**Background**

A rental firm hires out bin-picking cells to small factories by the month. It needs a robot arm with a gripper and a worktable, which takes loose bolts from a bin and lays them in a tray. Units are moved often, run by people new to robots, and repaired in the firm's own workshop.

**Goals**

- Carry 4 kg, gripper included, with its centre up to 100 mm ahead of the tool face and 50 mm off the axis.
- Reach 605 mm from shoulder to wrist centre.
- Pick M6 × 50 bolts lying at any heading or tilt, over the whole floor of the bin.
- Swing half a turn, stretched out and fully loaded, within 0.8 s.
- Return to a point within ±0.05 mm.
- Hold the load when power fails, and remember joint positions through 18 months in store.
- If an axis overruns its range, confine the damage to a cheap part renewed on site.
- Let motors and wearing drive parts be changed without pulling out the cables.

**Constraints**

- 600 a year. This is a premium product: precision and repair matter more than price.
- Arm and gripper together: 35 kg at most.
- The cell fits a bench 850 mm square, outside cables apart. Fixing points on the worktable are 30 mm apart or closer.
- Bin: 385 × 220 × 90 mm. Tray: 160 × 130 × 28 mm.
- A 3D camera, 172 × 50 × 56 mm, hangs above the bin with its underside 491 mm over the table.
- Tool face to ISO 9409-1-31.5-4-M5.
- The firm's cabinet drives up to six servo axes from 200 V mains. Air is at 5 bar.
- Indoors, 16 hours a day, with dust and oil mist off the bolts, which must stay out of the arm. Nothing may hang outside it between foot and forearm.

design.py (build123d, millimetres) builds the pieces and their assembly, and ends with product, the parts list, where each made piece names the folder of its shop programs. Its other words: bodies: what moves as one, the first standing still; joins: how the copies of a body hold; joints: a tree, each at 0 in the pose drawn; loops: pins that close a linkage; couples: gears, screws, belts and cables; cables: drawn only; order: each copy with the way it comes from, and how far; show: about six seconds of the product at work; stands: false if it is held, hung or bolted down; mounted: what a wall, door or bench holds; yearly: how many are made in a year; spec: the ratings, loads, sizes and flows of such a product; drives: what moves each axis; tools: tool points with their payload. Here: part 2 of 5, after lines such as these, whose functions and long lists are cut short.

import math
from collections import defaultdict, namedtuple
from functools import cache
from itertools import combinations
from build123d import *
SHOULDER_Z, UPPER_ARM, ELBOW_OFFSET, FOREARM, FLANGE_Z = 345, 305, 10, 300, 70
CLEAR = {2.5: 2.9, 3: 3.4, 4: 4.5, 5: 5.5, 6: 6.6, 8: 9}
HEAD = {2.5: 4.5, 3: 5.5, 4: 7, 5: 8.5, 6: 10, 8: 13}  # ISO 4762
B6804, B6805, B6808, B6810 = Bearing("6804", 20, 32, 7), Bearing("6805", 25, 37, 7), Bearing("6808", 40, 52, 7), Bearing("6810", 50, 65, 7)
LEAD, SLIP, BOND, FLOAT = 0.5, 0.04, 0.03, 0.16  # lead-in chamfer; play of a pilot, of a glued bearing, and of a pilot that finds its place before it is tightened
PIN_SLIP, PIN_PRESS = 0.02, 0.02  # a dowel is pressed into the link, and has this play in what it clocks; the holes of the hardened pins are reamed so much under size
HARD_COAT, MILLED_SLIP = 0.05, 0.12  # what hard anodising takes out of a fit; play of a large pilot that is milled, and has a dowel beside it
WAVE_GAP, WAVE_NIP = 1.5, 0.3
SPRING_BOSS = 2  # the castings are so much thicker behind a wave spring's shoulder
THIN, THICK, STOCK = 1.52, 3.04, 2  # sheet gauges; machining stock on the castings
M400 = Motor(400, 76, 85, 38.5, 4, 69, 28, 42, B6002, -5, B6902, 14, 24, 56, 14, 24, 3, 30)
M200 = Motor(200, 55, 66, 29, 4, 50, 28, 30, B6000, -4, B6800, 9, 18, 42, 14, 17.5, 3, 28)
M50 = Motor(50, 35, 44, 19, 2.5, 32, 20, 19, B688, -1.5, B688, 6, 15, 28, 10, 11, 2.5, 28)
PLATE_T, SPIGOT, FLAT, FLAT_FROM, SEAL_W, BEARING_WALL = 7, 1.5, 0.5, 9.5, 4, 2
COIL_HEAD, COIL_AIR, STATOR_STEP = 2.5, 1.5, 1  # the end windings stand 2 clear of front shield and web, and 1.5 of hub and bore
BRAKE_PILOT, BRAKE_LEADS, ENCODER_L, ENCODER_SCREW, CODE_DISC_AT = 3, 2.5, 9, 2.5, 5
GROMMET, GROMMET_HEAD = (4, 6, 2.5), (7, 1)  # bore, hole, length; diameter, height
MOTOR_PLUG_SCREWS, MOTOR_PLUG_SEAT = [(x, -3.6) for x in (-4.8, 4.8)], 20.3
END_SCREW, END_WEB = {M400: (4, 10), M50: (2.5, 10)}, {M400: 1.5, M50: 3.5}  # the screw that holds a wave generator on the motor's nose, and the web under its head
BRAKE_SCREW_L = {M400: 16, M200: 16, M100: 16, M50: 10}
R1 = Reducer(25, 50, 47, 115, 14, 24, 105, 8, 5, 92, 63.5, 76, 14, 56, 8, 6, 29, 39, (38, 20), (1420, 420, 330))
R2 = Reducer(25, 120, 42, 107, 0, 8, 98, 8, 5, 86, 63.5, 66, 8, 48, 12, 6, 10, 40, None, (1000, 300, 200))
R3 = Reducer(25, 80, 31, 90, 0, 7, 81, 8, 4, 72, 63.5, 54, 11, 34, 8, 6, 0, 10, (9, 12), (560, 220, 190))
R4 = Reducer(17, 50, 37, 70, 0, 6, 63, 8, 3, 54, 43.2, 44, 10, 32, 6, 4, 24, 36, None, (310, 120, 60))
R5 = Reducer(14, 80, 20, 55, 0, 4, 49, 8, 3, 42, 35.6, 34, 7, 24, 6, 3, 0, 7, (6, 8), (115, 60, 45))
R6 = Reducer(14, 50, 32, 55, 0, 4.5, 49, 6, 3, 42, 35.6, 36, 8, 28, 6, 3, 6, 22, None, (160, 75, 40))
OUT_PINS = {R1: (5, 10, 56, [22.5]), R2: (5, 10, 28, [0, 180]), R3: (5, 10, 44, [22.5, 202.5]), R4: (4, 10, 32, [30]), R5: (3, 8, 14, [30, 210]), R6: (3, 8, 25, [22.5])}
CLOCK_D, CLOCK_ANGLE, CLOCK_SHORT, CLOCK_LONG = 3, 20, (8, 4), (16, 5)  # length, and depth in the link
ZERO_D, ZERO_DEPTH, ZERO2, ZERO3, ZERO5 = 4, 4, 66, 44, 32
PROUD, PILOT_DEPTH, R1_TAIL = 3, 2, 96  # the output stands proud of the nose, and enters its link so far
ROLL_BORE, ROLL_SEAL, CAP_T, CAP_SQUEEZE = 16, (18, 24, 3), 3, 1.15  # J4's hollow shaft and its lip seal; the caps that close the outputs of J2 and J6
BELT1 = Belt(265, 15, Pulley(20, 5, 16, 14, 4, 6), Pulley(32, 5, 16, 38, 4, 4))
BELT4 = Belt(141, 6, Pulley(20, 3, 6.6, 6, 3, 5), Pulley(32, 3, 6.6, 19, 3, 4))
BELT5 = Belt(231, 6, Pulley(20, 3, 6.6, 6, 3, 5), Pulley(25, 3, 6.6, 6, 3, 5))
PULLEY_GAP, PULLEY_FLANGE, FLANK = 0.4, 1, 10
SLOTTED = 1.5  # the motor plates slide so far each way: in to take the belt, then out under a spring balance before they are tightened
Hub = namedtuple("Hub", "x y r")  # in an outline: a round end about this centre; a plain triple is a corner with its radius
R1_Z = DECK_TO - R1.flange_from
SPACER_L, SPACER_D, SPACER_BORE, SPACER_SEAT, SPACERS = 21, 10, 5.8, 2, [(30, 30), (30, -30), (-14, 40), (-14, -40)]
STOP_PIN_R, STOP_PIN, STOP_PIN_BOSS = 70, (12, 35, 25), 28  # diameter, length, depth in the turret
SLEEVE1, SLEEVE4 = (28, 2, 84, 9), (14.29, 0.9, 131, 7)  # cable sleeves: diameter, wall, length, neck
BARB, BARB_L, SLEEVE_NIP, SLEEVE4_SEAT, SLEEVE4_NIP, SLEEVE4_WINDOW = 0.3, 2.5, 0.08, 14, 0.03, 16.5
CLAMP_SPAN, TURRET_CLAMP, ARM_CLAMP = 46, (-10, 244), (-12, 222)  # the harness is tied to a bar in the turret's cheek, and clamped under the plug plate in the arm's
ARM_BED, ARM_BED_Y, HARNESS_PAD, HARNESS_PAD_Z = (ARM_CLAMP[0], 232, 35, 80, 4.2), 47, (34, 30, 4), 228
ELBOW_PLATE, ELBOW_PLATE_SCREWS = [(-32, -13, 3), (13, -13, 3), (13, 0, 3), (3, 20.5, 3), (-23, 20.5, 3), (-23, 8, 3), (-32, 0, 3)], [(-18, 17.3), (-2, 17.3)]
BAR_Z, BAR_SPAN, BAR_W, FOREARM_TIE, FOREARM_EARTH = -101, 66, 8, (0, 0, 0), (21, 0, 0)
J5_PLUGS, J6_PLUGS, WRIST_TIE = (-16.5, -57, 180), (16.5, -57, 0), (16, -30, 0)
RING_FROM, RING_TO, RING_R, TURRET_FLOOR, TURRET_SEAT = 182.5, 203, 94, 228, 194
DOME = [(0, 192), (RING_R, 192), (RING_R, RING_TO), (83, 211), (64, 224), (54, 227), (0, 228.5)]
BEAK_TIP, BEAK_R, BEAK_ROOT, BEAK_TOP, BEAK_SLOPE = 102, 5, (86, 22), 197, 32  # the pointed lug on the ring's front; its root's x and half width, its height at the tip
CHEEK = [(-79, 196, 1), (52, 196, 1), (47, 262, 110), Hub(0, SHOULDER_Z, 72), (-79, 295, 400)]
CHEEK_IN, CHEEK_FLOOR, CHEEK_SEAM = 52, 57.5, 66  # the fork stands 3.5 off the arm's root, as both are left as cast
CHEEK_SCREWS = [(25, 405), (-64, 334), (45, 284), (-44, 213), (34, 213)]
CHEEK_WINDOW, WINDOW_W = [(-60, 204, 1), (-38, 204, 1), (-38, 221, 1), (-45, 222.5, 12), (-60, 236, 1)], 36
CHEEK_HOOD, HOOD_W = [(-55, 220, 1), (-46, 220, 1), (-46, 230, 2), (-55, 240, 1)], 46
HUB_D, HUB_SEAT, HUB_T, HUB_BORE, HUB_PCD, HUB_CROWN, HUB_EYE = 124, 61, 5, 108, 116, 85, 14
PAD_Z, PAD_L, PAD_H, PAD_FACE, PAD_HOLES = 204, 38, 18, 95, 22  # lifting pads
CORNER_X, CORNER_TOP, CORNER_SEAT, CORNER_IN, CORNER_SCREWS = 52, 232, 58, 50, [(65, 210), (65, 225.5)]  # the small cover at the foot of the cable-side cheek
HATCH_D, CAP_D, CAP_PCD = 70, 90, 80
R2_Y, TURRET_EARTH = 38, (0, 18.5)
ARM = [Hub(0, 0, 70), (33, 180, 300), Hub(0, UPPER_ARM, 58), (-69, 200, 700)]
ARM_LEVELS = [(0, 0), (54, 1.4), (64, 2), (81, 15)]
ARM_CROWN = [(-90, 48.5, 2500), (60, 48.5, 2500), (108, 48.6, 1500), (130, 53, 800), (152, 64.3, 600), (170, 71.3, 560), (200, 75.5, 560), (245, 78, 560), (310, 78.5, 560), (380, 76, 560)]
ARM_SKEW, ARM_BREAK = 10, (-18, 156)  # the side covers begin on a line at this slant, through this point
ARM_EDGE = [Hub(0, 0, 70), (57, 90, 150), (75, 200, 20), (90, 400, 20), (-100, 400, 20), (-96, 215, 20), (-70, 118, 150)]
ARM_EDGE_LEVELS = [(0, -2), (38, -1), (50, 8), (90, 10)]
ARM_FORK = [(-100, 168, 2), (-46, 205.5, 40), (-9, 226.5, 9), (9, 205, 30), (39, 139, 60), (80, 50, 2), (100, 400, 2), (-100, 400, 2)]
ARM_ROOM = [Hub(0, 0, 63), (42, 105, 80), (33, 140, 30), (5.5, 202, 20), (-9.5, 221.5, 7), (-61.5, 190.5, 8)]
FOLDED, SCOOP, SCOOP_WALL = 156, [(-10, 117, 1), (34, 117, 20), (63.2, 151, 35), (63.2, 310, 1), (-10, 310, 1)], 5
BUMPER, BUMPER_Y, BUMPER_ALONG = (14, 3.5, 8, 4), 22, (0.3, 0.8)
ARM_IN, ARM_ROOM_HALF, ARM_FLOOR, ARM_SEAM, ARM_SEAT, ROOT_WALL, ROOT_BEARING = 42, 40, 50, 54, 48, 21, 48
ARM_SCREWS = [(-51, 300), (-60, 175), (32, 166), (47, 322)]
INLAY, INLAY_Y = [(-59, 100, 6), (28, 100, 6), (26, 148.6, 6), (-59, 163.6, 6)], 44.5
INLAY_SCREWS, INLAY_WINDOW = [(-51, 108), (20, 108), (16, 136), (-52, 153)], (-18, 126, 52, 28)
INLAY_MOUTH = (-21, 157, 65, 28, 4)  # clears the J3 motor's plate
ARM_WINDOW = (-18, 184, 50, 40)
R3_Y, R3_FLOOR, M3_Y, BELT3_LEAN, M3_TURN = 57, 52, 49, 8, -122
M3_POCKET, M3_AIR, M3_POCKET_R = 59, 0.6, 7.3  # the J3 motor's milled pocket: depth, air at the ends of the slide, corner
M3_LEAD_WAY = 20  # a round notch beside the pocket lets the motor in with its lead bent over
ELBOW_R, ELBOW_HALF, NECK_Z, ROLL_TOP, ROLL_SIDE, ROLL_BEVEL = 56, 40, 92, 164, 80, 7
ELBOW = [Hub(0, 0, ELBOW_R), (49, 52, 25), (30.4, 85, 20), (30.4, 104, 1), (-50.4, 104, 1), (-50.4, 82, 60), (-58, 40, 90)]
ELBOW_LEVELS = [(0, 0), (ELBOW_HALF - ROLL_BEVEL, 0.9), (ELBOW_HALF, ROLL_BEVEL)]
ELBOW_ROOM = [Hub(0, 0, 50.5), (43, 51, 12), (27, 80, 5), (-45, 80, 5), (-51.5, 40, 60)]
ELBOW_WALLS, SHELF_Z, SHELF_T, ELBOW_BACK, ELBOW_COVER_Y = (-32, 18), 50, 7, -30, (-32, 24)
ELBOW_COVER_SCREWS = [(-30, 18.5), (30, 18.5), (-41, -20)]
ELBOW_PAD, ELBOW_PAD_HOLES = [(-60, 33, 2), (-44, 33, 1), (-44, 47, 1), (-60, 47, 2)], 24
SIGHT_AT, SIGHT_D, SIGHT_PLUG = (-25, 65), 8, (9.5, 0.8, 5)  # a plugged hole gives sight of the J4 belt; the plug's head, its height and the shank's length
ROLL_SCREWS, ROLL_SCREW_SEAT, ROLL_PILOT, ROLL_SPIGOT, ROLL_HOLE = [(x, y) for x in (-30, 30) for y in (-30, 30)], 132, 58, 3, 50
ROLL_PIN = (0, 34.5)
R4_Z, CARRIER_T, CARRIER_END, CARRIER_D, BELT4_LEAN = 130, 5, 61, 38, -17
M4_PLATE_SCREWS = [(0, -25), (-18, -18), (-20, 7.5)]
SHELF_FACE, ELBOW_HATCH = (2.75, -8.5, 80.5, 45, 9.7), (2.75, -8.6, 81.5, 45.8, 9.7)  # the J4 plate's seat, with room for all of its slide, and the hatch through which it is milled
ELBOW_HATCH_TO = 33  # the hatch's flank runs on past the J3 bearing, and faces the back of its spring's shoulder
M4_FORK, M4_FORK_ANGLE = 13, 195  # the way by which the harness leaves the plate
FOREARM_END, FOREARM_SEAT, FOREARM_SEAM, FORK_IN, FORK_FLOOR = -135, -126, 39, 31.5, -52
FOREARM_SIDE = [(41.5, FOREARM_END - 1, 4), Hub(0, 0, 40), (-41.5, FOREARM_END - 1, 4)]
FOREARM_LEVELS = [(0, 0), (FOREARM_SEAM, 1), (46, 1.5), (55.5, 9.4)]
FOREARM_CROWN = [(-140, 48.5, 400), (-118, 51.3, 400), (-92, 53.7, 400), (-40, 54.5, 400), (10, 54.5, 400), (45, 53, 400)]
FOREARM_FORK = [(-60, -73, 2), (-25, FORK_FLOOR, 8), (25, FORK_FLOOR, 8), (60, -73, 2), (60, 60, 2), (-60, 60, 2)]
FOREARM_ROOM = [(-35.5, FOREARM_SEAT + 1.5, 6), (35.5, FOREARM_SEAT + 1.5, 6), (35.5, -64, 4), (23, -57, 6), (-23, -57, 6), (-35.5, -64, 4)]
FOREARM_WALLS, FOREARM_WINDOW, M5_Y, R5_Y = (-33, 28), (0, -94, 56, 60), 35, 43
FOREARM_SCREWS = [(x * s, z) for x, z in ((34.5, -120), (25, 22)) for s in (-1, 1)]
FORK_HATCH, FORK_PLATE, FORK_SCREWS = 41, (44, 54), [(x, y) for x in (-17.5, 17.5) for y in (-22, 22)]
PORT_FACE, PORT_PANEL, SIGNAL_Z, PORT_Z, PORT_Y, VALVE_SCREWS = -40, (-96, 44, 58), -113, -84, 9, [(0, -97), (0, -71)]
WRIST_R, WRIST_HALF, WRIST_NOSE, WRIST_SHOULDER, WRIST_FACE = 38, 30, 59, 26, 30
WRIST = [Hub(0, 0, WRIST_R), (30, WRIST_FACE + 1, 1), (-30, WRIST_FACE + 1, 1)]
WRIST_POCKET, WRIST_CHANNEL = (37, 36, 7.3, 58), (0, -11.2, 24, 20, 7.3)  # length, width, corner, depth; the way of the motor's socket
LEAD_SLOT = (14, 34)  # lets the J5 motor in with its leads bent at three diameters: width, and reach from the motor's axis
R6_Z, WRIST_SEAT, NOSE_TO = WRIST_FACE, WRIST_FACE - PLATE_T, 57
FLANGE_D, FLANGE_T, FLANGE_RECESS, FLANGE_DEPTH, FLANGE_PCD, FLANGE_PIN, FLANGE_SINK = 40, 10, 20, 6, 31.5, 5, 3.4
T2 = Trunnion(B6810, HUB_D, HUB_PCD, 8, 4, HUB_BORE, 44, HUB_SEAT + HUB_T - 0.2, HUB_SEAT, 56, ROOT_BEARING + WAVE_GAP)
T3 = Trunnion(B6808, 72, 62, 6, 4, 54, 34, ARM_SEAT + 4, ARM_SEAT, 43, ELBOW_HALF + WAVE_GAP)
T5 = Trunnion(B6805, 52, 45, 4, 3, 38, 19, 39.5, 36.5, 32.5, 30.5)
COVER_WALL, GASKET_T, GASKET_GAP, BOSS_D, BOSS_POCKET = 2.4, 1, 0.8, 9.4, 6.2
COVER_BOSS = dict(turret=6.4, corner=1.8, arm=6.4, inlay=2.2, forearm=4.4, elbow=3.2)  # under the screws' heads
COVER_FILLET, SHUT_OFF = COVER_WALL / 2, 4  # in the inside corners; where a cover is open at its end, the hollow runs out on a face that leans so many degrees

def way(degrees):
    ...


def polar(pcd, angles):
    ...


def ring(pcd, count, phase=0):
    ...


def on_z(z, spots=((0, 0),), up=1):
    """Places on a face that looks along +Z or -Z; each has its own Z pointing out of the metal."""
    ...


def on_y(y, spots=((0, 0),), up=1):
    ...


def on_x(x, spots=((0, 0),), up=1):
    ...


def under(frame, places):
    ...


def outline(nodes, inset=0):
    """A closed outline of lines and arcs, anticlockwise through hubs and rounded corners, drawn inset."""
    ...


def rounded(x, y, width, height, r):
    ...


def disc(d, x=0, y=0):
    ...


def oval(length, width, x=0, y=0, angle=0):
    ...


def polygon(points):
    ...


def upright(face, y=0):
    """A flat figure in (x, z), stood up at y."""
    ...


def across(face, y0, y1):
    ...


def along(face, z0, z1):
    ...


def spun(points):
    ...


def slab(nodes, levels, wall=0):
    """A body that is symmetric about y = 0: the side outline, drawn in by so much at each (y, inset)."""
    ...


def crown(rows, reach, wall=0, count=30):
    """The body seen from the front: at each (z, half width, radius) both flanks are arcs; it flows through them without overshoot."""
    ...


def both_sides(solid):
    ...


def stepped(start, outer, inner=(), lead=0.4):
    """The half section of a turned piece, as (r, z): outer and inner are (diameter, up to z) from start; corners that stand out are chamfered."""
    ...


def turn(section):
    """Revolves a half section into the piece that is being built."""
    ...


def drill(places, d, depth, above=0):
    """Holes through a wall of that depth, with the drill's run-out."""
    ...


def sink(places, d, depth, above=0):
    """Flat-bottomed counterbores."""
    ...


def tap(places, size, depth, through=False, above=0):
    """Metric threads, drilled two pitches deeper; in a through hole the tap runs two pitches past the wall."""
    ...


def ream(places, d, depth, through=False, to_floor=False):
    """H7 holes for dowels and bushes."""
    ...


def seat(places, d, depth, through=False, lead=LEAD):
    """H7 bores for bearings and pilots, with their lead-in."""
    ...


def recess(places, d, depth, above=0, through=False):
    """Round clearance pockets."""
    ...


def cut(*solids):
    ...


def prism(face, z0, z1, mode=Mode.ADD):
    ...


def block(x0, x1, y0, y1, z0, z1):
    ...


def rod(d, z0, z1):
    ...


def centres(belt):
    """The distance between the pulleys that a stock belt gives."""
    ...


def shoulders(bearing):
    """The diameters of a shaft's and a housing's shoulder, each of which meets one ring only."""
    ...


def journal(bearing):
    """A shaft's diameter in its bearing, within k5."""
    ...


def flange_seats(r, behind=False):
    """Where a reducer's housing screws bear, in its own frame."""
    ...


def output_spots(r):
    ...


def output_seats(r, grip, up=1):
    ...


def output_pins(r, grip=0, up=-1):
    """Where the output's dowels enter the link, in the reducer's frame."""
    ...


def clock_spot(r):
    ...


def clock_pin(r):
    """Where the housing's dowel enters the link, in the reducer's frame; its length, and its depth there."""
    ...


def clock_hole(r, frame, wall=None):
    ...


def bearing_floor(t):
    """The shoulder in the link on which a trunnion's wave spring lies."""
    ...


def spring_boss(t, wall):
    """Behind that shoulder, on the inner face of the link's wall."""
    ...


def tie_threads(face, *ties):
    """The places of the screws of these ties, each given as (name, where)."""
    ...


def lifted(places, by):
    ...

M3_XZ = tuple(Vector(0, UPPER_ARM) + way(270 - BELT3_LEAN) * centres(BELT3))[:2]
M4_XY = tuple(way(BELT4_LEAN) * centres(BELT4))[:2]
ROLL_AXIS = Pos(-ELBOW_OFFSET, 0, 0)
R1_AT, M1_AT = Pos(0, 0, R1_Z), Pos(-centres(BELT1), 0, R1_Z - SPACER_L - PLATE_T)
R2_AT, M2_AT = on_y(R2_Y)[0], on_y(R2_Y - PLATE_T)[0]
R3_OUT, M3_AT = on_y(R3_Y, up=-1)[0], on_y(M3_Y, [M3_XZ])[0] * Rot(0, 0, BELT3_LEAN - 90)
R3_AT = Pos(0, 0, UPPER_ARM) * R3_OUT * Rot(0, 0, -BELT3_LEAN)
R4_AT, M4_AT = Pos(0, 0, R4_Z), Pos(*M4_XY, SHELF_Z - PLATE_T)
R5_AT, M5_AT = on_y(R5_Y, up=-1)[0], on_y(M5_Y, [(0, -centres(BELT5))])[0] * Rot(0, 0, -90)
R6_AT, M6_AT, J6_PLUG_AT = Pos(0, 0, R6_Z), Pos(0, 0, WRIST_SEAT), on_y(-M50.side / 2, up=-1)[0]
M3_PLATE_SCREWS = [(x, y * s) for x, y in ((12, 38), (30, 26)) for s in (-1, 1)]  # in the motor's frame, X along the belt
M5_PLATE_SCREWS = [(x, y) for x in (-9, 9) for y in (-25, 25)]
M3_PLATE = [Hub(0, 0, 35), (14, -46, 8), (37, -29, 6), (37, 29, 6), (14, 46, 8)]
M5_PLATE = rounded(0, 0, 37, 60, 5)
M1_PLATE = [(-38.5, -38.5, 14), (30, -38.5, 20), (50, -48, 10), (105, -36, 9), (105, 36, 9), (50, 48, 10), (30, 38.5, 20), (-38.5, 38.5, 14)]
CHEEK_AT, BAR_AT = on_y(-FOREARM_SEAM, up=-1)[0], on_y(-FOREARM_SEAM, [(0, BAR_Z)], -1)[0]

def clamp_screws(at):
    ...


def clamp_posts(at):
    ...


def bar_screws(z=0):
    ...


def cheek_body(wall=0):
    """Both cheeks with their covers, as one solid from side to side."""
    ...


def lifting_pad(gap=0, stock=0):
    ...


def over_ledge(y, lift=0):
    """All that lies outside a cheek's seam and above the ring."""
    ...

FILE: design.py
def beak(bottom):
    x, half = BEAK_ROOT
    plan = outline([(x, -half, 1), Hub(BEAK_TIP - BEAK_R, 0, BEAK_R), (x, half, 1)])
    back, front = (Vector(BEAK_TIP, BEAK_TOP) + way(-BEAK_SLOPE) * run for run in (-25, 10))
    return along(plan, bottom, RING_TO) & slab([(back.X, bottom - 10, 3), (front.X, bottom - 10, 3), (front.X, front.Y, 3), (back.X, back.Y, 3)], [(0, 0), (half + 2, 1)])


def turret_ring(stock=0):
    bottom = RING_FROM - 2 * stock
    return spun([(0, bottom), (RING_R, bottom), *DOME[2:]]).fuse(beak(bottom))


def turret_skin(stock=0):
    """Ring and cheeks, with the fork still filled; the stock on the cheeks stops short of ledge and pad."""
    spare = over_ledge(CHEEK_SEAM)
    if stock:
        spare = spare.cut(slab(CHEEK, [(0, 1), (CHEEK_SEAM + stock, 1.1)]) & block(-99, 99, 0, 99, RING_TO + 16, 430))
    flank = polygon([(-CORNER_SEAT - STOCK, RING_FROM), (-CORNER_IN + 4, RING_FROM), (-CORNER_IN + 4, CORNER_TOP + 0.3), (-CORNER_SEAT - STOCK, CORNER_TOP)])
    lug = Plane.YZ.location * along(flank, CORNER_X - 12, RING_R) & rod(2 * RING_R - 1, RING_TO - 2, CORNER_TOP + 2)
    return turret_ring(stock).fuse(cheek_body(), lug).cut(*both_sides(spare)).fuse(*both_sides(lifting_pad(stock=stock)))


def corner_outline(top=CORNER_TOP):
    return [(CORNER_X, RING_TO + 0.6, 4.2), (RING_R, RING_TO + 0.6, 4.2), (RING_R, top, 4.2), (CORNER_X, top, 4.2)]


def over_harness(nodes, width):
    return Plane.YZ.location * along(outline(nodes), TURRET_CLAMP[0] - width / 2, TURRET_CLAMP[0] + width / 2)


def turret_fork(stock=0):
    lug = block(CORNER_X - 12, 120, -CORNER_SEAT, -CORNER_IN, RING_FROM, CORNER_TOP + 1)
    return slab(rounded(0, 318, 216, 236, 8), [(0, 0), (CHEEK_IN, 1.5)]).cut(turret_ring(), rod(CAP_D, 220, TURRET_FLOOR - 1 + stock), over_harness(CHEEK_HOOD, HOOD_W), lug)


def turret_room(stock=0):
    """The cored hollow under the floor, its hatch, and the pockets of the cheeks."""
    under_floor = spun([(0, TURRET_SEAT + stock), (84, TURRET_SEAT + stock), (87, 201), (61, 218), (50, 221), (0, 221)]) & block(-99, 99, -44, 44, 0, 300)
    under_floor = under_floor.cut(along(oval(2 * STOP_PIN_BOSS, STOP_PIN_BOSS, -STOP_PIN_R - STOP_PIN_BOSS / 2), RING_FROM, TURRET_FLOOR))
    pocket = across(outline([(-60, 205, 6), (44, 205, 6), (39, 262, 60), (46, 286, 4), (0, 271, 70), (-65, 304, 3), (-69, 275, 100)]), CHEEK_FLOOR, 75)
    pocket = pocket.cut(lifting_pad(), *[across(disc(11, *p), 50, 80) for p in CHEEK_SCREWS])
    window = over_harness(CHEEK_WINDOW, WINDOW_W).cut(lifting_pad().mirror(Plane.XZ))
    return under_floor.fuse(pocket, pocket.mirror(Plane.XZ).cut(*clamp_posts(TURRET_CLAMP)), window, rod(HATCH_D, 215, 240), across(disc(HUB_BORE - 5, 0, SHOULDER_Z), -80, 80))


def hub_pin():
    return under(on_y(HUB_SEAT)[0], on_z(0, polar(HUB_PCD, [CLOCK_ANGLE])))


@cache
def make_turret():
    shoulder = [(0, SHOULDER_Z)]
    with BuildPart() as turret:
        add(turret_skin())
        cut(turret_fork(), turret_room(STOCK), across(outline(corner_outline(CORNER_TOP + 6)), -RING_R, -CORNER_SEAT))
        tap(on_y(-CORNER_SEAT, CORNER_SCREWS, -1), 3, 5.2)
        recess(on_z(TURRET_SEAT + 2), HATCH_D - 2, 2)
        seat(on_z(RING_FROM, up=-1), R1.out, R1_Z + R1.length - RING_FROM)
        seat(on_z(R1_Z + R1.length, up=-1), SLEEVE1[0] - 2 * BARB - SLEEVE_NIP, TURRET_SEAT - R1_Z - R1.length, through=True)
        drill(on_z(R1_Z + R1.length, ring(R1.out_pcd, R1.out_count), -1), CLEAR[R1.out_screw], TURRET_SEAT - R1_Z - R1.length)
        ream(under(R1_AT, output_pins(R1)), OUT_PINS[R1][0], TURRET_SEAT + STOCK - R1_Z - R1.length, through=True)
        ream(on_z(RING_FROM, [(-STOP_PIN_R, 0)], -1), STOP_PIN[0] - PIN_PRESS, STOP_PIN[2])
        tap(on_z(R1_Z + R1.length, [TURRET_EARTH], -1), 4, TURRET_SEAT - R1_Z - R1.length, through=True)
        recess(on_z(TURRET_FLOOR + 1), CAP_D + 1, 2)
        tap(on_z(TURRET_FLOOR - 1, ring(CAP_PCD, 4, 45)), 3, 6, through=True)
        for side in (1, -1):
            recess(on_y(side * CHEEK_SEAM, shoulder, side), HUB_D + 0.6, CHEEK_SEAM - HUB_SEAT)
            seat(on_y(side * HUB_SEAT, shoulder, side), HUB_BORE, HUB_SEAT - CHEEK_IN, through=True)
            tap(on_y(side * HUB_SEAT, [(x, SHOULDER_Z + z) for x, z in ring(HUB_PCD, T2.count)], side), 4, HUB_SEAT - CHEEK_IN, through=True)
            tap(on_y(side * CHEEK_SEAM, CHEEK_SCREWS, side), 3, 6)
            tap(on_y(side * PAD_FACE, [(-PAD_HOLES / 2, PAD_Z), (PAD_HOLES / 2, PAD_Z)], side), 6, 10)
            ream(on_y(side * PAD_FACE, [(0, PAD_Z)], side), 4, 8)
        tap(on_y(-CHEEK_SEAM, clamp_screws(TURRET_CLAMP), -1), 3, 8.5)
        ream(under(Pos(0, 0, SHOULDER_Z), hub_pin()), CLOCK_D, CLOCK_SHORT[1])
        ream(on_y(CHEEK_SEAM, [(0, SHOULDER_Z + ZERO2)]), ZERO_D, CHEEK_SEAM - CHEEK_IN, through=True)
    return turret.part


@cache
def make_turret_cap():
    with BuildPart() as cap:
        prism(disc(CAP_D), 0, THIN)
        drill(on_z(THIN, ring(CAP_PCD, 4, 45)), CLEAR[3], THIN)
    return cap.part


def shoulder_hub_section():
    face = R2_Y + R2.length
    return stepped(T2.pilot_to, [(HUB_BORE - MILLED_SLIP, HUB_SEAT), (HUB_D, T2.top), (R2.nose + 12, HUB_CROWN)], [(R2.nose + 2, face - PILOT_DEPTH), (R2.out, face), (HUB_EYE, HUB_CROWN)])


@cache
def make_shoulder_hub():
    """Ties the output of the J2 reducer to the turret's cheek; Z is the turret's Y."""
    web = HUB_CROWN - R2_Y - R2.length
    with BuildPart() as hub:
        turn(shoulder_hub_section())
        drill(on_z(T2.top, ring(HUB_PCD, T2.count)), CLEAR[4], T2.top - HUB_SEAT)
        ream(on_z(T2.top, polar(HUB_PCD, [CLOCK_ANGLE])), CLOCK_D + PIN_SLIP, T2.top - HUB_SEAT, through=True)
        drill(on_z(HUB_CROWN, output_spots(R2)), CLEAR[R2.out_screw], web)
        ream(on_z(HUB_CROWN, polar(*OUT_PINS[R2][2:])), OUT_PINS[R2][0], web, through=True)
    return hub.part


def trunnion_section(t):
    dish = [(t.bore, t.seat), (t.pilot - 12, t.top)] if t.pilot > 2 * t.bore else [(t.bore, t.top)]
    return stepped(t.bearing_at - t.bearing.width, [(journal(t.bearing), t.bearing_at), (shoulders(t.bearing)[0], t.pilot_to), (t.pilot - FLOAT, t.seat), (t.d, t.top)], dish)


@cache
def make_trunnion(t):
    """The hollow pivot on a joint's cable side, which carries its bearing in through the fork and is tightened once the reducer has set the axis; Z points out of the link."""
    with BuildPart() as trunnion:
        turn(trunnion_section(t))
        drill(on_z(t.top, ring(t.pcd, t.count)), CLEAR[t.screw], t.top - t.seat)
    return trunnion.part


# ================================================================ upper arm
ARM_SLANT = Pos(ARM_BREAK[0], 0, ARM_BREAK[1]) * Rot(0, ARM_SKEW, 0) * Pos(-ARM_BREAK[0], 0, -ARM_BREAK[1])


@cache
def arm_body(wall=0):
    """The upper arm with its covers, as one solid."""
    body = slab(ARM, ARM_LEVELS, wall) & ARM_SLANT * crown(ARM_CROWN, 120, wall, 40)
    return body if wall else body & slab(ARM_EDGE, ARM_EDGE_LEVELS)


def past_break(y, gap=0):
    """All that lies outside y, on the elbow's side of the slanted seam."""
    return ARM_SLANT * block(-130, 130, y, 100, ARM_BREAK[1] + gap, 400)


def arm_skin(stock=0):
    return arm_body().cut(*both_sides(past_break(ARM_SEAM + stock, stock)))


def arm_scoop(wall=0):
    half = outline(SCOOP, -wall) & polygon([(0, 0), (99, 0), (99, 400), (0, 400)])
    return Pos(0, 0, UPPER_ARM) * Rot(0, FOLDED, 0) * ROLL_AXIS * Solid.revolve(upright(half.face()), 360, Axis.Z)


def arm_fork():
    return slab(ARM_FORK, [(0, 0), (ARM_IN - 3, 0.3), (ARM_IN, 3)]).fuse(arm_scoop() & slab(rounded(0, 120, 190, 260, 5), [(0, 0), (70, 2)]))


def bumper_seats():
    """On the front and the back slope of the fork's floor."""
    places = []
    for k, share in zip((3, 0), BUMPER_ALONG):
        a, b = (Vector(x, 0, z) for x, z, _ in ARM_FORK[k:k + 2])
        out = (b - a).cross(Vector(0, 1, 0)).normalized()
        places += [Location(Plane(a + (b - a) * share + out * 0.2 + (0, y, 0), (0, 1, 0), out)) for y in (-BUMPER_Y, BUMPER_Y)]
    return places


def arm_pocket(floor):
    """The shallow tray inside a cheek's rim."""
    tray = outline([(-60, 170, 4), (26, 156, 4), (30, 200, 200), Hub(0, UPPER_ARM, 51), (-62, 200, 150)])
    return across(tray, floor, 70).cut(*[across(disc(10, *p), 40, 80) for p in ARM_SCREWS])


def arm_room():
    """The cored hollow of the trunk, with the mouths that carry its core."""
    room = slab(ARM_ROOM, [(0, 0), (ARM_ROOM_HALF - 3, 0.8), (ARM_ROOM_HALF, 4)]).cut(across(disc(132), ROOT_WALL, 60), arm_scoop(SCOOP_WALL), spring_boss(T2, -ARM_ROOM_HALF))
    mouths = [across(disc(M400.corner - 3), 0, 70), across(disc(shoulders(B6810)[1] - 5), -70, 0), across(disc(M200.corner - 3, *M3_XZ), 0, 70),
              across(outline(rounded(*ARM_WINDOW, 10)), -70, 0), across(outline(rounded(*INLAY_WINDOW, 8)), -70, 70),
              across(disc(R2.d - 5), R2_Y - PLATE_T + STOCK, 70), *both_sides(across(outline(INLAY, STOCK), INLAY_Y + STOCK, 70))]
    return room.fuse(*mouths, arm_pocket(R3_FLOOR), arm_pocket(ARM_FLOOR).mirror(Plane.XZ).cut(*clamp_posts(ARM_CLAMP)))


def arm_plate_recess():
    return M3_AT * along(outline(M3_PLATE, -SLOTTED - 0.5), 0, 25)


def arm_motor_floor():
    """The J3 motor's pocket follows its flanks and its corners, with room for all of the slide."""
    def square(size, turned):
        width, height = (size + 2 * (M3_AIR + SLOTTED * abs(share)) for share in tuple(way(turned))[:2])
        return Rot(0, 0, turned) * Face.make_rect(width, height)
    floor = (square(M200.side, M3_TURN) & square(M200.corner, M3_TURN + 45)).face()
    return M3_AT * Pos(0, 0, -M3_POCKET) * floor.fillet_2d(M3_POCKET_R, floor.vertices())


@cache
def make_upper_arm():
    elbow, r3_seat = [(0, UPPER_ARM)], R3_Y - R3.flange_to
    with BuildPart() as arm:
        add(arm_skin())
        cut(arm_fork(), arm_room())
        cut(*both_sides(across(outline(INLAY), INLAY_Y, 90)), arm_plate_recess())
        seat(on_y(ROOT_BEARING + 1), R2.d + 0.1, ROOT_BEARING + 1 - R2_Y + PLATE_T, lead=1)
        recess(on_y(R2_Y - PLATE_T), M400.corner + 2, R2_Y - PLATE_T - ROOT_WALL, through=True)
        tap(lifted(under(R2_AT, flange_seats(R2)), -R2.flange_to - PLATE_T), R2.screw, R2_Y - PLATE_T - ROOT_WALL, through=True)
        clock_hole(R2, R2_AT)
        ream(on_y(ROOT_BEARING + 1, [(0, ZERO2)]), ZERO_D, ZERO_DEPTH + 2)
        seat(on_y(-ROOT_BEARING - 1, up=-1), B6810.d, ROOT_BEARING + 1 - bearing_floor(T2), lead=1)
        recess(on_y(-bearing_floor(T2), up=-1), shoulders(B6810)[1], 2 + SPRING_BOSS, through=True)
        for side, d, pilot, y in ((1, R3.d, R3.nose, r3_seat), (-1, T3.d, T3.pilot, ARM_SEAT)):
            recess(on_y(side * ARM_SEAM, elbow, side), d + 1, ARM_SEAM - y)
            seat(on_y(side * y, elbow, side), pilot, y - ARM_IN, through=True)
            tap(on_y(side * ARM_SEAM, ARM_SCREWS, side), 3, 6)
            tap(on_y(side * INLAY_Y, INLAY_SCREWS, side), 3, 7, through=True)
        tap(lifted(under(R3_AT, flange_seats(R3, True)), -R3.flange_to), R3.screw, r3_seat - ARM_IN, through=True)
        clock_hole(R3, R3_AT, r3_seat - ARM_IN)
        ream(on_y(-ARM_FLOOR, [(0, UPPER_ARM + ZERO3)], -1), ZERO_D, ARM_FLOOR - ARM_IN, through=True)
        tap(on_y(-ARM_SEAT, [(x, UPPER_ARM + z) for x, z in ring(T3.pcd, T3.count)], -1), T3.screw, ARM_SEAT - ARM_IN, through=True)
        tap(on_y(-ARM_SEAM, clamp_screws(ARM_CLAMP), -1), 3, 8)
        cut(across(outline(rounded(*ARM_BED)), -ARM_SEAM, -ARM_BED_Y))
        extrude(arm_motor_floor(), M3_POCKET, dir=(0, 1, 0), mode=Mode.SUBTRACT)
        recess([M3_AT * Rot(0, 0, M3_TURN) * Pos(0, -M200.side / 2, 0)], M3_LEAD_WAY, M3_Y - ARM_ROOM_HALF + 2, through=True)
        tap(under(M3_AT, on_z(0, M3_PLATE_SCREWS)), 4, M3_Y - ARM_ROOM_HALF, through=True)
        drill(bumper_seats(), BUMPER[2], SCOOP_WALL + 1, above=0.5)
    return arm.part


# ================================================================ elbow and roll housing
def elbow_skin(stock=0):
    """With stock on the neck and on both sides, which are faced to run in the arm's fork."""
    (y0, low), (y1, high) = ELBOW_LEVELS[1:]
    levels = [*ELBOW_LEVELS[:2], (y1 + stock, high + stock * (high - low) / (y1 - y0))]
    body = slab(ELBOW, levels) & slab(rounded(0, NECK_Z + 1.5 * stock - 100, 200, 200, 1), [(0, 0), (60, 0.7 * stock)])
    return body.fuse(slab(ELBOW_PAD, [(0, 0), (15, 0.4), (21, 4)]))


def belt4_way(gap):
    return outline([Hub(-ELBOW_OFFSET, 0, 17 + gap), Hub(M4_XY[0] - ELBOW_OFFSET, M4_XY[1], 12 + gap)])


def elbow_room():
    """The cored hollow, parted by the shelf of the J4 motor and open to the back, the neck and the cable side."""
    room = across(outline(ELBOW_ROOM), *ELBOW_WALLS).cut(block(-60, 60, -50, 50, SHELF_Z - 1.5, SHELF_Z + SHELF_T), block(-60, 60, -50, 50, -70, ELBOW_BACK + 6))
    back = along(outline(rounded(3, -9, 79, 45, 4)), -70, ELBOW_BACK + 12)
    mouths = [along(belt4_way(1), SHELF_Z - 5, SHELF_Z + 12), ROLL_AXIS * rod(ROLL_PILOT - 5, 70, NECK_Z + 20), ROLL_AXIS * rod(CARRIER_D + 4, SHELF_Z + SHELF_T + 1, 75),
              across(disc(shoulders(B6808)[1] - 5), -55, -20),
              across(disc(R3.nose - 2), R3_Y - R3.length + PILOT_DEPTH + STOCK, 55)]
    return room.fuse(back).cut(spring_boss(T3, ELBOW_WALLS[0])).fuse(*mouths)


def elbow_shelf_face():
    return outline(rounded(*SHELF_FACE))


@cache
def make_elbow():
    face = R3_Y - R3.length
    with BuildPart() as elbow:
        add(elbow_skin())
        cut(elbow_room(), block(-70, 70, *ELBOW_COVER_Y, -70, ELBOW_BACK))
        prism(outline(rounded(*ELBOW_HATCH)), ELBOW_BACK, ELBOW_HATCH_TO, Mode.SUBTRACT)
        prism(elbow_shelf_face(), SHELF_Z - PLATE_T, SHELF_Z, Mode.SUBTRACT)
        recess(on_y(ELBOW_WALLS[1], up=-1), R3.out_pcd + HEAD[R3.out_screw] + 1, 1)
        recess(on_y(ELBOW_HALF), R3.nose + 2, ELBOW_HALF - face - PILOT_DEPTH)
        seat(on_y(face + PILOT_DEPTH), R3.out, PILOT_DEPTH)
        drill(under(R3_OUT, output_seats(R3, 0, -1)), CLEAR[R3.out_screw], face - ELBOW_WALLS[1])
        ream(under(R3_OUT, output_pins(R3)), OUT_PINS[R3][0], face - ELBOW_WALLS[1], through=True)
        seat(on_y(-ELBOW_HALF, up=-1), B6808.d, ELBOW_HALF - bearing_floor(T3))
        recess(on_y(-bearing_floor(T3), up=-1), shoulders(B6808)[1], 2 + SPRING_BOSS, through=True)
        ream(on_y(-ELBOW_HALF, [(0, ZERO3)], -1), ZERO_D, ZERO_DEPTH)
        ream(on_y(-ELBOW_HALF, [SIGHT_AT], -1), SIGHT_D, ELBOW_HALF + ELBOW_WALLS[0], through=True)
        seat(under(ROLL_AXIS, on_z(NECK_Z)), ROLL_PILOT, 12.5)
        tap(under(ROLL_AXIS, on_z(NECK_Z, ROLL_SCREWS)), 5, 11.5)
        ream(under(ROLL_AXIS, on_z(NECK_Z, [ROLL_PIN])), CLOCK_D, CLOCK_SHORT[1])
        tap(under(ROLL_AXIS, on_z(SHELF_Z, M4_PLATE_SCREWS, -1)), 4, SHELF_T, through=True)
        tap(on_z(ELBOW_BACK, ELBOW_COVER_SCREWS + ELBOW_PLATE_SCREWS, -1), 3, 6, through=True)
        tap(on_x(ELBOW_PAD[0][0], [(y * ELBOW_PAD_HOLES / 2, 40) for y in (-1, 1)], -1), 4, 10, through=True)
    return elbow.part


def roll_outline():
    a, b = ROLL_SIDE / 2, ROLL_SIDE / 2 - ROLL_BEVEL
    return [(x, y, 4) for x, y in ((a, -b), (a, b), (b, a), (-b, a), (-a, b), (-a, -b), (-b, -a), (b, -a))]

@cache
def make_roll_housing():
    """A length of extruded section that carries the J4 reducer."""
    with BuildPart() as housing:
        prism(outline(roll_outline()), NECK_Z, ROLL_TOP)
        turn(stepped(NECK_Z - ROLL_SPIGOT, [(ROLL_PILOT - MILLED_SLIP, NECK_Z + 1)]))
        prism(disc(ROLL_HOLE), NECK_Z - ROLL_SPIGOT, ROLL_TOP, Mode.SUBTRACT)
        seat(on_z(ROLL_TOP), R4.d + SLIP, ROLL_TOP - R4_Z + CARRIER_T)
        tap(on_z(R4_Z - CARRIER_T, ring(R4.pcd, R4.count)), R4.screw, 6)
        ream(under(R4_AT, clock_pin(R4)[0]), CLOCK_D, CLOCK_LONG[1], to_floor=True)
        ream(on_z(NECK_Z, [ROLL_PIN], -1), CLOCK_D + PIN_SLIP, CLOCK_SHORT[1] + 1)
        sink(on_z(ROLL_TOP, ROLL_SCREWS), 9.5, ROLL_TOP - ROLL_SCREW_SEAT)
        drill(on_z(NECK_Z, ROLL_SCREWS, -1), CLEAR[5], ROLL_SCREW_SEAT - NECK_Z)
    return housing.part


def carrier_section():
    return stepped(CARRIER_END, [(CARRIER_D, R4_Z - CARRIER_T), (R4.d, R4_Z), (R4.pilot - SLIP, R4_Z + SPIGOT)], [(shoulders(B6804)[1], CARRIER_END + 2), (B6804.d + BOND, R4_Z + SPIGOT)])


@cache
def make_roll_carrier():
    with BuildPart() as carrier:
        turn(carrier_section())
        drill(on_z(R4_Z, ring(R4.pcd, R4.count)), CLEAR[R4.screw], CARRIER_T)
        ream(on_z(R4_Z, clock_spot(R4)), CLOCK_D + PIN_SLIP, CARRIER_T, through=True)
    return carrier.part


ROLL_BEARINGS = (CARRIER_END + 2, R4_Z - CARRIER_T - B6804.width)
ROLL_SHAFT = (SHELF_Z + PULLEY_GAP + PULLEY_FLANGE, R4_Z + 11)
ROLL_SEAL_AT = R4_Z + R4.length - R4.out_t + 1
ROLL_END = ROLL_SEAL_AT + ROLL_SEAL[2] + 1
ROLL_FLATS = ((ROLL_SHAFT[0], ROLL_SHAFT[0] + 8), (R4_Z + 2, ROLL_SHAFT[1]))


def roll_shaft_section():
    low, high = ROLL_BEARINGS
    end, d = BELT4.large.bore - 0.02, journal(B6804)
    return stepped(ROLL_SHAFT[0], [(end, low - 1), (d, low + B6804.width), (shoulders(B6804)[0], high), (d, R4_Z + SPIGOT), (end, ROLL_SHAFT[1]), (ROLL_SEAL[0] - SLIP, ROLL_END)],
                   [(ROLL_BORE, ROLL_END)], 0.3)


@cache
def make_roll_shaft():
    with BuildPart() as shaft:
        turn(roll_shaft_section())
        cut(*[block(BELT4.large.bore / 2 - FLAT, 20, -9, 9, *span) for span in ROLL_FLATS])
    return shaft.part


def sleeve_section(d, wall, length, neck):
    r, bore = d / 2, d / 2 - wall
    outside = [(r, -length), (r, -neck), (r - BARB, -neck), (r - BARB, 0), (r, 0), (r, 0.5), (r - BARB - 0.2, BARB_L)]
    return outside + [(bore + LEAD, BARB_L), (bore, BARB_L - LEAD), (bore, LEAD - length), (bore + LEAD, -length)]


@cache
def make_sleeve(*sizes):
    """Keeps the harness off the reducer's fast shaft; its neck snaps into the link's floor from below."""
    with BuildPart() as sleeve:
        turn(sleeve_section(*sizes))
    return sleeve.part


def roll_sleeve_section():
    d, wall, length, neck = SLEEVE4
    return stepped(-length, [(d, -neck), (SLEEVE4_SEAT + SLEEVE4_NIP, BARB_L)], [(d - 2 * wall, BARB_L)], 0.25)


@cache
def make_roll_sleeve():
    """A steel tube, pressed into the forearm's floor up to its step: stiff enough to keep the harness off the fast shaft over its whole length."""
    with BuildPart() as sleeve:
        turn(roll_sleeve_section())
    return sleeve.part


# ================================================================ forearm and wrist
@cache
def forearm_body(wall=0):
    return slab(FOREARM_SIDE, FOREARM_LEVELS, wall) & crown(FOREARM_CROWN, 50, wall, 14)


def forearm_skin(stock=0):
    nodes = [(x, z - 1 - stock, 1) for x, z, _ in FOREARM_SIDE]
    body = slab([nodes[0], FOREARM_SIDE[1], nodes[2]], [(0, 0), (FOREARM_SEAM + stock, 1)])
    return body if stock else body & block(-60, 60, -60, 60, FOREARM_END, 60)


def forearm_fork():
    return slab(FOREARM_FORK, [(0, 0), (FORK_IN - 2, 0), (FORK_IN, 2)])


def forearm_room():
    room = across(outline(FOREARM_ROOM), *FOREARM_WALLS)
    width, reach = LEAD_SLOT
    slot = across(outline(rounded(0, -centres(BELT5) - reach / 2, width, reach, 5)), 20, 55)
    return room.fuse(slot, across(outline(rounded(*FOREARM_WINDOW, 6)), -55, -20), across(outline(rounded(0, -centres(BELT5), 37.5, 39, 5)), 20, 55), rod(FORK_HATCH, -65, -45),
                     across(disc(T5.pilot - 5), -55, 0), across(disc(R5.nose - 5), 0, 55))


def forearm_screw_face():
    return outline(rounded(0, FOREARM_SEAT + 8, 52, 16, 5.8))


def forearm_plate_recess():
    return M5_AT * along(outline(M5_PLATE, -SLOTTED - 0.5), 0, 10)


@cache
def make_forearm():
    face = R4_Z + R4.length - FOREARM
    with BuildPart() as forearm:
        add(forearm_skin())
        cut(forearm_fork(), forearm_room(), forearm_plate_recess())
        cut(across(forearm_screw_face(), -FOREARM_SEAM, R4.out / 2))
        seat(on_z(FOREARM_END, up=-1), R4.out, face - FOREARM_END)
        seat(on_z(face, up=-1), SLEEVE4_SEAT, FOREARM_SEAT - face, through=True, lead=0.3)
        drill(on_z(face, output_spots(R4), -1), CLEAR[R4.out_screw], FOREARM_SEAT - face)
        ream(under(Pos(0, 0, R4_Z - FOREARM), output_pins(R4)), OUT_PINS[R4][0], FOREARM_SEAT - face, through=True)
        tap(on_z(FORK_FLOOR, FORK_SCREWS), 3, 6, through=True)
        recess([CHEEK_AT], T5.d + 1, FOREARM_SEAM - T5.seat)
        clock_hole(R5, R5_AT, FOREARM_SEAM - FORK_IN)
        ream(under(CHEEK_AT, on_z(0, [(-ZERO5, 0)])), ZERO_D, FOREARM_SEAM - FORK_IN, through=True)
        tap(tie_threads(CHEEK_AT, ("Plug tie", J5_PLUGS), ("Plug tie", J6_PLUGS), ("Harness tie 6", WRIST_TIE)), 3, 4.8)
        tap(under(CHEEK_AT, on_z(0, bar_screws(BAR_Z))), 3, FOREARM_SEAM + FOREARM_WALLS[0], through=True)
        for side, pilot, y, spots in ((1, R5.nose, FOREARM_SEAM, ring(R5.pcd, R5.count)), (-1, T5.pilot, T5.seat, ring(T5.pcd, T5.count))):
            seat(on_y(side * y, up=side), pilot, y - FORK_IN, through=True)
            tap(on_y(side * y, spots, side), 3, y - FORK_IN, through=True)
            tap(on_y(side * FOREARM_SEAM, FOREARM_SCREWS[:2], side), 3, 5.5)
            tap(on_y(side * FOREARM_SEAM, FOREARM_SCREWS[2:], side), 3, FOREARM_SEAM - FORK_IN, through=True)
        tap(under(M5_AT, on_z(0, M5_PLATE_SCREWS)), 3, M5_Y - FOREARM_WALLS[1], through=True)
        cut(Plane.YZ.location * along(outline(rounded(0, *PORT_PANEL, 6)), -50, PORT_FACE))
        wall = FOREARM_ROOM[0][0] - PORT_FACE
        ream(on_x(PORT_FACE, [(0, SIGNAL_Z)], -1), 12, wall, through=True)
        drill(on_x(PORT_FACE, [(-PORT_Y, PORT_Z), (PORT_Y, PORT_Z)], -1), 9, wall)
        drill(on_x(PORT_FACE, VALVE_SCREWS, -1), CLEAR[3], wall)
    return forearm.part


@cache
def make_fork_plate():
    with BuildPart() as plate:
        prism(outline(rounded(0, 0, *FORK_PLATE, 4)), 0, THIN)
        drill(on_z(THIN, FORK_SCREWS), CLEAR[3], THIN)
    return plate.part


@cache
def make_wrist():
    face, (length, width, corner, depth) = R5_Y - R5.length, WRIST_POCKET
    with BuildPart() as wrist:
        extrude(upright(outline(WRIST)), WRIST_HALF, both=True)
        cut(block(-50, 50, -40, 40, WRIST_SHOULDER, 50))
        prism(disc(WRIST_NOSE), WRIST_SHOULDER, WRIST_FACE)
        prism(outline(rounded(0, 0, length, width, corner)), WRIST_FACE - depth, WRIST_FACE, Mode.SUBTRACT)
        seat(on_z(WRIST_FACE), R6.d + SLIP, PLATE_T)
        prism(outline(rounded(*WRIST_CHANNEL)), WRIST_FACE - depth, WRIST_FACE, Mode.SUBTRACT)
        tap(on_z(WRIST_SEAT, ring(R6.pcd, R6.count)), R6.screw, 7)
        clock_hole(R6, R6_AT)
        recess(on_y(WRIST_HALF), R5.nose + 1.5, WRIST_HALF - face - PILOT_DEPTH)
        seat(on_y(face + PILOT_DEPTH), R5.out, PILOT_DEPTH)
        drill(under(R5_AT, output_seats(R5, 0, -1)), CLEAR[R5.out_screw], face - width / 2)
        ream(under(R5_AT, output_pins(R5)), OUT_PINS[R5][0], face - width / 2, through=True)
        seat(on_y(-WRIST_HALF, up=-1), B6805.d, WRIST_HALF - bearing_floor(T5))
        recess(on_y(-bearing_floor(T5), up=-1), shoulders(B6805)[1], bearing_floor(T5) - width / 2 + 4, through=True)
        sink(under(R5_AT, output_seats(R5, face - width / 2)), 6, 3, above=2)
        ream(on_y(-WRIST_HALF, [(-ZERO5, 0)], -1), ZERO_D, ZERO_DEPTH)
    return wrist.part


def nose_section():
    return stepped(R6_Z + 0.3, [(WRIST_NOSE, NOSE_TO)], [(R6.d + 0.1, R6_Z + R6.flange_to), (R6.nose + 0.4, NOSE_TO)], 0.6)


@cache
def make_wrist_nose():
    with BuildPart() as nose:
        turn(nose_section())
        drill(on_z(NOSE_TO, ring(R6.pcd, R6.count)), CLEAR[R6.screw], NOSE_TO - R6_Z - R6.flange_to)
    return nose.part


def flange_section():
    return stepped(-FLANGE_T, [(FLANGE_D - 0.02, 0)], [(R6.out, PILOT_DEPTH - FLANGE_T), (7, -FLANGE_DEPTH), (FLANGE_RECESS, 0)], 0.3)


@cache
def make_tool_flange():
    net, (pin, length, *pins) = FLANGE_T - PILOT_DEPTH, OUT_PINS[R6]
    with BuildPart() as flange:
        turn(flange_section())
        tap(on_z(0, ring(FLANGE_PCD, 4, 45)), 5, net, through=True)
        ream(on_z(0, [(FLANGE_PCD / 2, 0)]), FLANGE_PIN, 5)
        drill(on_z(0, output_spots(R6)), CLEAR[R6.out_screw], net)
        sink(on_z(0, output_spots(R6)), HEAD[R6.out_screw] + 0.5, FLANGE_SINK)
        ream(on_z(-net, polar(*pins), -1), pin, length / 2)
    return flange.part


# ================================================================ moulded covers
# plug: the cover as a solid; room: its hollow; seats: where the screws bear, so far above the seam.
Shell = namedtuple("Shell", "plug room seats height")


def eased(room, *mouths):
    """A cover's hollow with its creases rounded; it is open toward the mouths."""
    skin = [face for face in room.faces() if face.geom_type != GeomType.PLANE or all(face.normal_at().get_angle(Vector(v)) > 20 for v in mouths)]
    creases = [edge for a, b in combinations(skin, 2) for edge in a.edges() if edge in b.edges() and a.normal_at(edge @ 0.5).get_angle(b.normal_at(edge @ 0.5)) > 15]
    return room.solid().fillet(COVER_FILLET, creases)


def leaning(y, z):
    """All that lies outside y and above a face that rises from z at the shut-off's angle."""
    return Plane.YZ.location * along(polygon([(y, z), tuple(Vector(y, z) + way(SHUT_OFF) * 50)[:2], (y + 50, 430), (y, 430)]), -130, 130)


def cover_tools(shell):
    """The hollow less the screw bosses, and the pins that form the screws' pockets and holes."""
    boss = spun([(0, -shell.height - 3), (BOSS_D / 2 - 0.4, -shell.height - 3), (BOSS_D / 2, 30), (0, 30)])
    pin = spun([(0, -shell.height - 1), (CLEAR[3] / 2, -shell.height - 1), (CLEAR[3] / 2 + 0.12, 0), (BOSS_POCKET / 2, 0), (BOSS_POCKET / 2 + 0.4, 30), (0, 30)])
    return shell.room.cut(*[at * boss for at in shell.seats]), [at * pin for at in shell.seats]


def cover(shell, mirrored=False):
    room, pins = cover_tools(shell)
    with BuildPart() as piece:
        add(shell.plug)
        cut(room)
        cut(*pins)
        if mirrored:
            mirror(about=Plane.XZ, mode=Mode.REPLACE)
    return piece.part


@cache
def turret_shell():
    seam, height = CHEEK_SEAM + GASKET_GAP, COVER_BOSS["turret"]
    keep = Plane.YZ.location * along(polygon([(seam, RING_TO + 1), (110, RING_TO + 1.6), (110, 430), (seam, 430)]), -110, 110)
    notch = across(oval(PAD_L + 4, PAD_H + 4, 0, PAD_Z), 60, 110)
    room = eased(cheek_body(COVER_WALL) & leaning(CHEEK_SEAM, RING_TO - 0.5), (0, -1, 0), (0, 0, -1))
    return Shell((cheek_body() & keep).cut(notch), room, on_y(seam + height, CHEEK_SCREWS), height)


def tapered(nodes, inset, y, taper=0.6):
    """A plug of this outline, with draft, from y outward."""
    return Solid.make_loft([upright(outline(nodes, inset), y).outer_wire(), upright(outline(nodes, inset + taper), 80).outer_wire()], ruled=True)


@cache
def corner_shell():
    plug, room = (rod(2 * (RING_R - 0.4 - wall), 190, 240) & tapered(corner_outline(), 0.4 + wall, CORNER_SEAT - wall) for wall in (0, COVER_WALL))
    return Shell(plug, room, on_y(CORNER_SEAT + COVER_BOSS["corner"], CORNER_SCREWS), COVER_BOSS["corner"])


@cache
def arm_shell():
    seam, height = ARM_SEAM + GASKET_GAP, COVER_BOSS["arm"]
    room = eased(arm_body(COVER_WALL) & ARM_SLANT * leaning(ARM_SEAM, ARM_BREAK[1] - 2), (0, -1, 0), (0, 0, -1))
    return Shell(arm_body() & past_break(seam, 0.4), room, on_y(seam + height, ARM_SCREWS), height)


@cache
def inlay_shell():
    mouth = tapered(rounded(*INLAY_MOUTH), 0, 40, 40 * math.tan(math.radians(SHUT_OFF)))
    room = arm_body(COVER_WALL) & tapered(INLAY, 0.4 + COVER_WALL, 40).fuse(mouth)
    return Shell(arm_body() & tapered(INLAY, 0.4, INLAY_Y), room, on_y(INLAY_Y + COVER_BOSS["inlay"], INLAY_SCREWS), COVER_BOSS["inlay"])


@cache
def forearm_shell():
    seam, height = FOREARM_SEAM + GASKET_GAP, COVER_BOSS["forearm"]
    room = eased(forearm_body(COVER_WALL) & block(-60, 60, FOREARM_SEAM, 70, -150, 60), (0, -1, 0))
    return Shell(forearm_body() & block(-60, 60, seam, 70, -150, 60), room, on_y(seam + height, FOREARM_SCREWS), height)


@cache
def elbow_shell():
    def barrel(wall, z):
        y0, y1 = ELBOW_COVER_Y[0] + 0.5 + wall, ELBOW_COVER_Y[1] - 0.5 - wall
        sides = Plane.YZ.location * along(polygon([(y0 + 0.6, -60), (y1 - 0.6, -60), (y1, z), (y0, z)]), -70, 70)
        return across(disc(2 * (ELBOW_R - 0.4 - wall)), -50, 50) & sides
    return Shell(barrel(0, ELBOW_BACK), eased(barrel(COVER_WALL, ELBOW_BACK + 1), (0, 0, 1)), on_z(ELBOW_BACK - COVER_BOSS["elbow"], ELBOW_COVER_SCREWS, -1), COVER_BOSS["elbow"])


@cache
def make_turret_cover(mirrored=False):
    return cover(turret_shell(), mirrored)


@cache
def make_corner_cover(mirrored=True):
    return cover(corner_shell(), mirrored)


@cache
def make_arm_cover(mirrored=False):
    return cover(arm_shell(), mirrored)


@cache
def make_arm_inlay(mirrored=False):
    return cover(inlay_shell(), mirrored)


@cache
def make_forearm_cover():
    return cover(forearm_shell())


@cache
def make_elbow_cover():
    return cover(elbow_shell())


@cache
def make_gasket(make_cover, gate, relief):
    """Flat rubber in the shape of a cover's rim, with a tab under each boss that stands apart; squeezed by a fifth."""
    seam = make_cover().faces().filter_by(Plane.XZ).group_by(Axis.Y)[0].sort_by(SortBy.AREA)
    *bosses, rim = [Rot(-90, 0, 0) * Pos(0, -face.center().Y, 0) * face for face in seam]
    with BuildPart() as gasket:
        extrude(rim, GASKET_T, dir=(0, 0, 1))
        for boss in bosses:
            centre = boss.center()
            edge = rim.closest_points(centre)[0]
            prism(outline([Hub(centre.X, centre.Y, BOSS_D / 2), Hub(edge.X, edge.Y, 1.5)]), 0, GASKET_T)
            drill(on_z(GASKET_T, [(centre.X, centre.Y)]), CLEAR[3] + 0.2, GASKET_T)
        prism(outline(rounded(*gate, *relief)), 0, GASKET_T, Mode.SUBTRACT)
    return gasket.part


# ================================================================ servo motors: the housing's front face is z = 0
Stations = namedtuple("Stations", "iron_from iron_to grommet bearing web brake end")


def stations(m):
    iron, bearing = 2 - m.stack, -m.stack - 3
    web = bearing - m.bearing.width - WAVE_GAP - 1
    return Stations(iron, -6, iron - GROMMET[1] / 2 - 0.2, bearing, web, web - m.brake_l, web - m.brake_l - 0.3)


def corner_screws(m):
    return ring(2 * m.screw_r, 4, 45)


def brake_screws(m):
    return ring(2 * m.brake_r, 3, 90)


def brake_sink(m):
    """The heads are sunk so deep that the screws take nearly two diameters of thread in the web."""
    return m.brake_l + m.brake_screw + 2.2 - BRAKE_SCREW_L[m]


def encoder_screws(m):
    return ring(m.encoder - 6, 2)


def brake_leads(m):
    return 0, (3 - m.brake - m.stator) / 4


def grommet_place(m):
    return on_y(-m.side / 2, [(0, stations(m).grommet)], -1)[0]


def motor_outline(m):
    return (disc(m.corner) & polygon([p[:2] for p in rounded(0, 0, m.side, m.side, 0)])).face()


def housing_section(m):
    z = stations(m)
    rear = [(m.stator, z.web - BRAKE_PILOT), (m.brake + SLIP, z.web), (shoulders(m.bearing)[1], z.bearing - m.bearing.width - WAVE_GAP)]
    return stepped(z.end, [(m.corner + 2, 0)], [*rear, (m.bearing.d, z.bearing), (m.stator - 2 * STATOR_STEP, z.iron_from), (m.stator, 0)], 0.3)


@cache
def make_motor_housing(m):
    """Two of its rear threads hold the cap, and the third the earth lug; threads and joint faces are left bare."""
    z, corners = stations(m), corner_screws(m)
    with BuildPart() as housing:
        turn(housing_section(m))
        prism(motor_outline(m), z.end, 0, Mode.INTERSECT)
        tap(on_z(0, corners), m.screw, 8.5)
        tap(on_z(z.end, [*corners[::2], corners[3]], -1), m.screw, 7.5)
        tap(on_z(z.web, brake_screws(m), -1), m.brake_screw, z.bearing - z.web, through=True)
        drill(on_z(z.web - BRAKE_PILOT, [brake_leads(m)], -1), BRAKE_LEADS, z.bearing - z.web + BRAKE_PILOT)
        sink([grommet_place(m)], GROMMET[1], (m.side - m.stator) / 2 + COIL_HEAD)
        if m is M50:
            tap(under(M6_AT.inverse() * J6_PLUG_AT, on_z(0, MOTOR_PLUG_SCREWS)), 2.5, 5.5)
    return housing.part


def shaft_section(m):
    z, seat_d, d = stations(m), shoulders(m.bearing)[0], journal(m.bearing)
    collar = [(seat_d + 2, -4), (seat_d, m.front_at)] if m.front is m.bearing else [(shoulders(m.front)[0], m.front_at)]
    return stepped(z.brake - CODE_DISC_AT, [(m.nose - 0.02, z.web + 1), (d, z.bearing), (seat_d, z.iron_to), *collar, (d, m.front_at + m.front.width + 0.3), (m.nose - 0.02, m.nose_to)], lead=0.25)


def shaft_flats(m):
    z = stations(m)
    return (z.brake - CODE_DISC_AT, z.web), (FLAT_FROM, m.nose_to)


@cache
def make_motor_shaft(m):
    with BuildPart() as shaft:
        turn(shaft_section(m))
        cut(*[block(m.nose / 2 - FLAT, 20, -9, 9, *span) for span in shaft_flats(m)])
        if m in END_SCREW:
            tap(on_z(m.nose_to), END_SCREW[m][0], END_SCREW[m][1] - END_WEB[m] + 1)
    return shaft.part


@cache
def make_motor_cap(m):
    """Closes the housing round the encoder."""
    corners = corner_screws(m)
    with BuildPart() as cap:
        prism(motor_outline(m), 0, THIN)
        drill(on_z(THIN), m.encoder + 0.5, THIN)
        drill(on_z(THIN, [*corners[::2], corners[3]]), CLEAR[m.screw], THIN)
    return cap.part


def motor_screw_holes(m, turned=0):
    places = on_z(PLATE_T, ring(2 * m.screw_r, 4, 45 + turned))
    drill(places, CLEAR[m.screw], PLATE_T)
    sink(places, HEAD[m.screw] + 0.5, m.screw + 0.2)


def belt_plate(m, nodes, slots, size, turned=0, lean=0, fork=()):
    """The front shield of a motor that drives a belt: slotted along the belt, to tension it."""
    with BuildPart() as plate:
        prism(outline(nodes), 0, PLATE_T)
        prism(disc(m.stator - SLIP), -SPIGOT, 0)
        prism(disc(m.front.d + 2 * BEARING_WALL), m.front_at, 0)
        seat(on_z(m.front_at, up=-1), m.front.d + BOND, m.front.width, lead=0.3)
        recess(on_z(m.front_at + m.front.width, up=-1), shoulders(m.front)[1], PLATE_T - m.front_at - m.front.width, through=True)
        motor_screw_holes(m, turned)
        cut(*[along(oval(CLEAR[size] + 2 * SLOTTED, CLEAR[size], x, y, lean), 0, PLATE_T) for x, y in slots])
        for face in fork:
            prism(face, 0, PLATE_T, Mode.SUBTRACT)
    return plate.part


M1_PLATE_SCREWS = [(x + centres(BELT1), y) for x, y in SPACERS]


def j1_plate_fork():
    width, reach = SLEEVE1[0] + 3, 45
    return oval(reach + width + 2, width, centres(BELT1) + reach / 2 - 1)


def j4_plate_fork():
    """The sleeve's window and its way to the edge; the screw's slot in the corner beside it is open too."""
    axis, reach = -Vector(M4_XY), 30
    mouth, corner = axis + way(M4_FORK_ANGLE) * reach / 2, axis + Vector(M4_PLATE_SCREWS[-1]) - way(BELT4_LEAN) * SLOTTED
    return (oval(SLEEVE4_WINDOW + 2 * SLOTTED, SLEEVE4_WINDOW, axis.X, axis.Y, BELT4_LEAN), oval(reach + M4_FORK, M4_FORK, mouth.X, mouth.Y, M4_FORK_ANGLE),
            oval(CLEAR[4] + 4 * SLOTTED, CLEAR[4], corner.X, corner.Y, BELT4_LEAN))


@cache
def make_j1_motor_plate():
    """Forked round the cable sleeve, so that the motor comes off the harness."""
    return belt_plate(M400, M1_PLATE, M1_PLATE_SCREWS, 5, fork=[j1_plate_fork()])


@cache
def make_j3_motor_plate():
    return belt_plate(M200, M3_PLATE, M3_PLATE_SCREWS, 4, turned=M3_TURN)
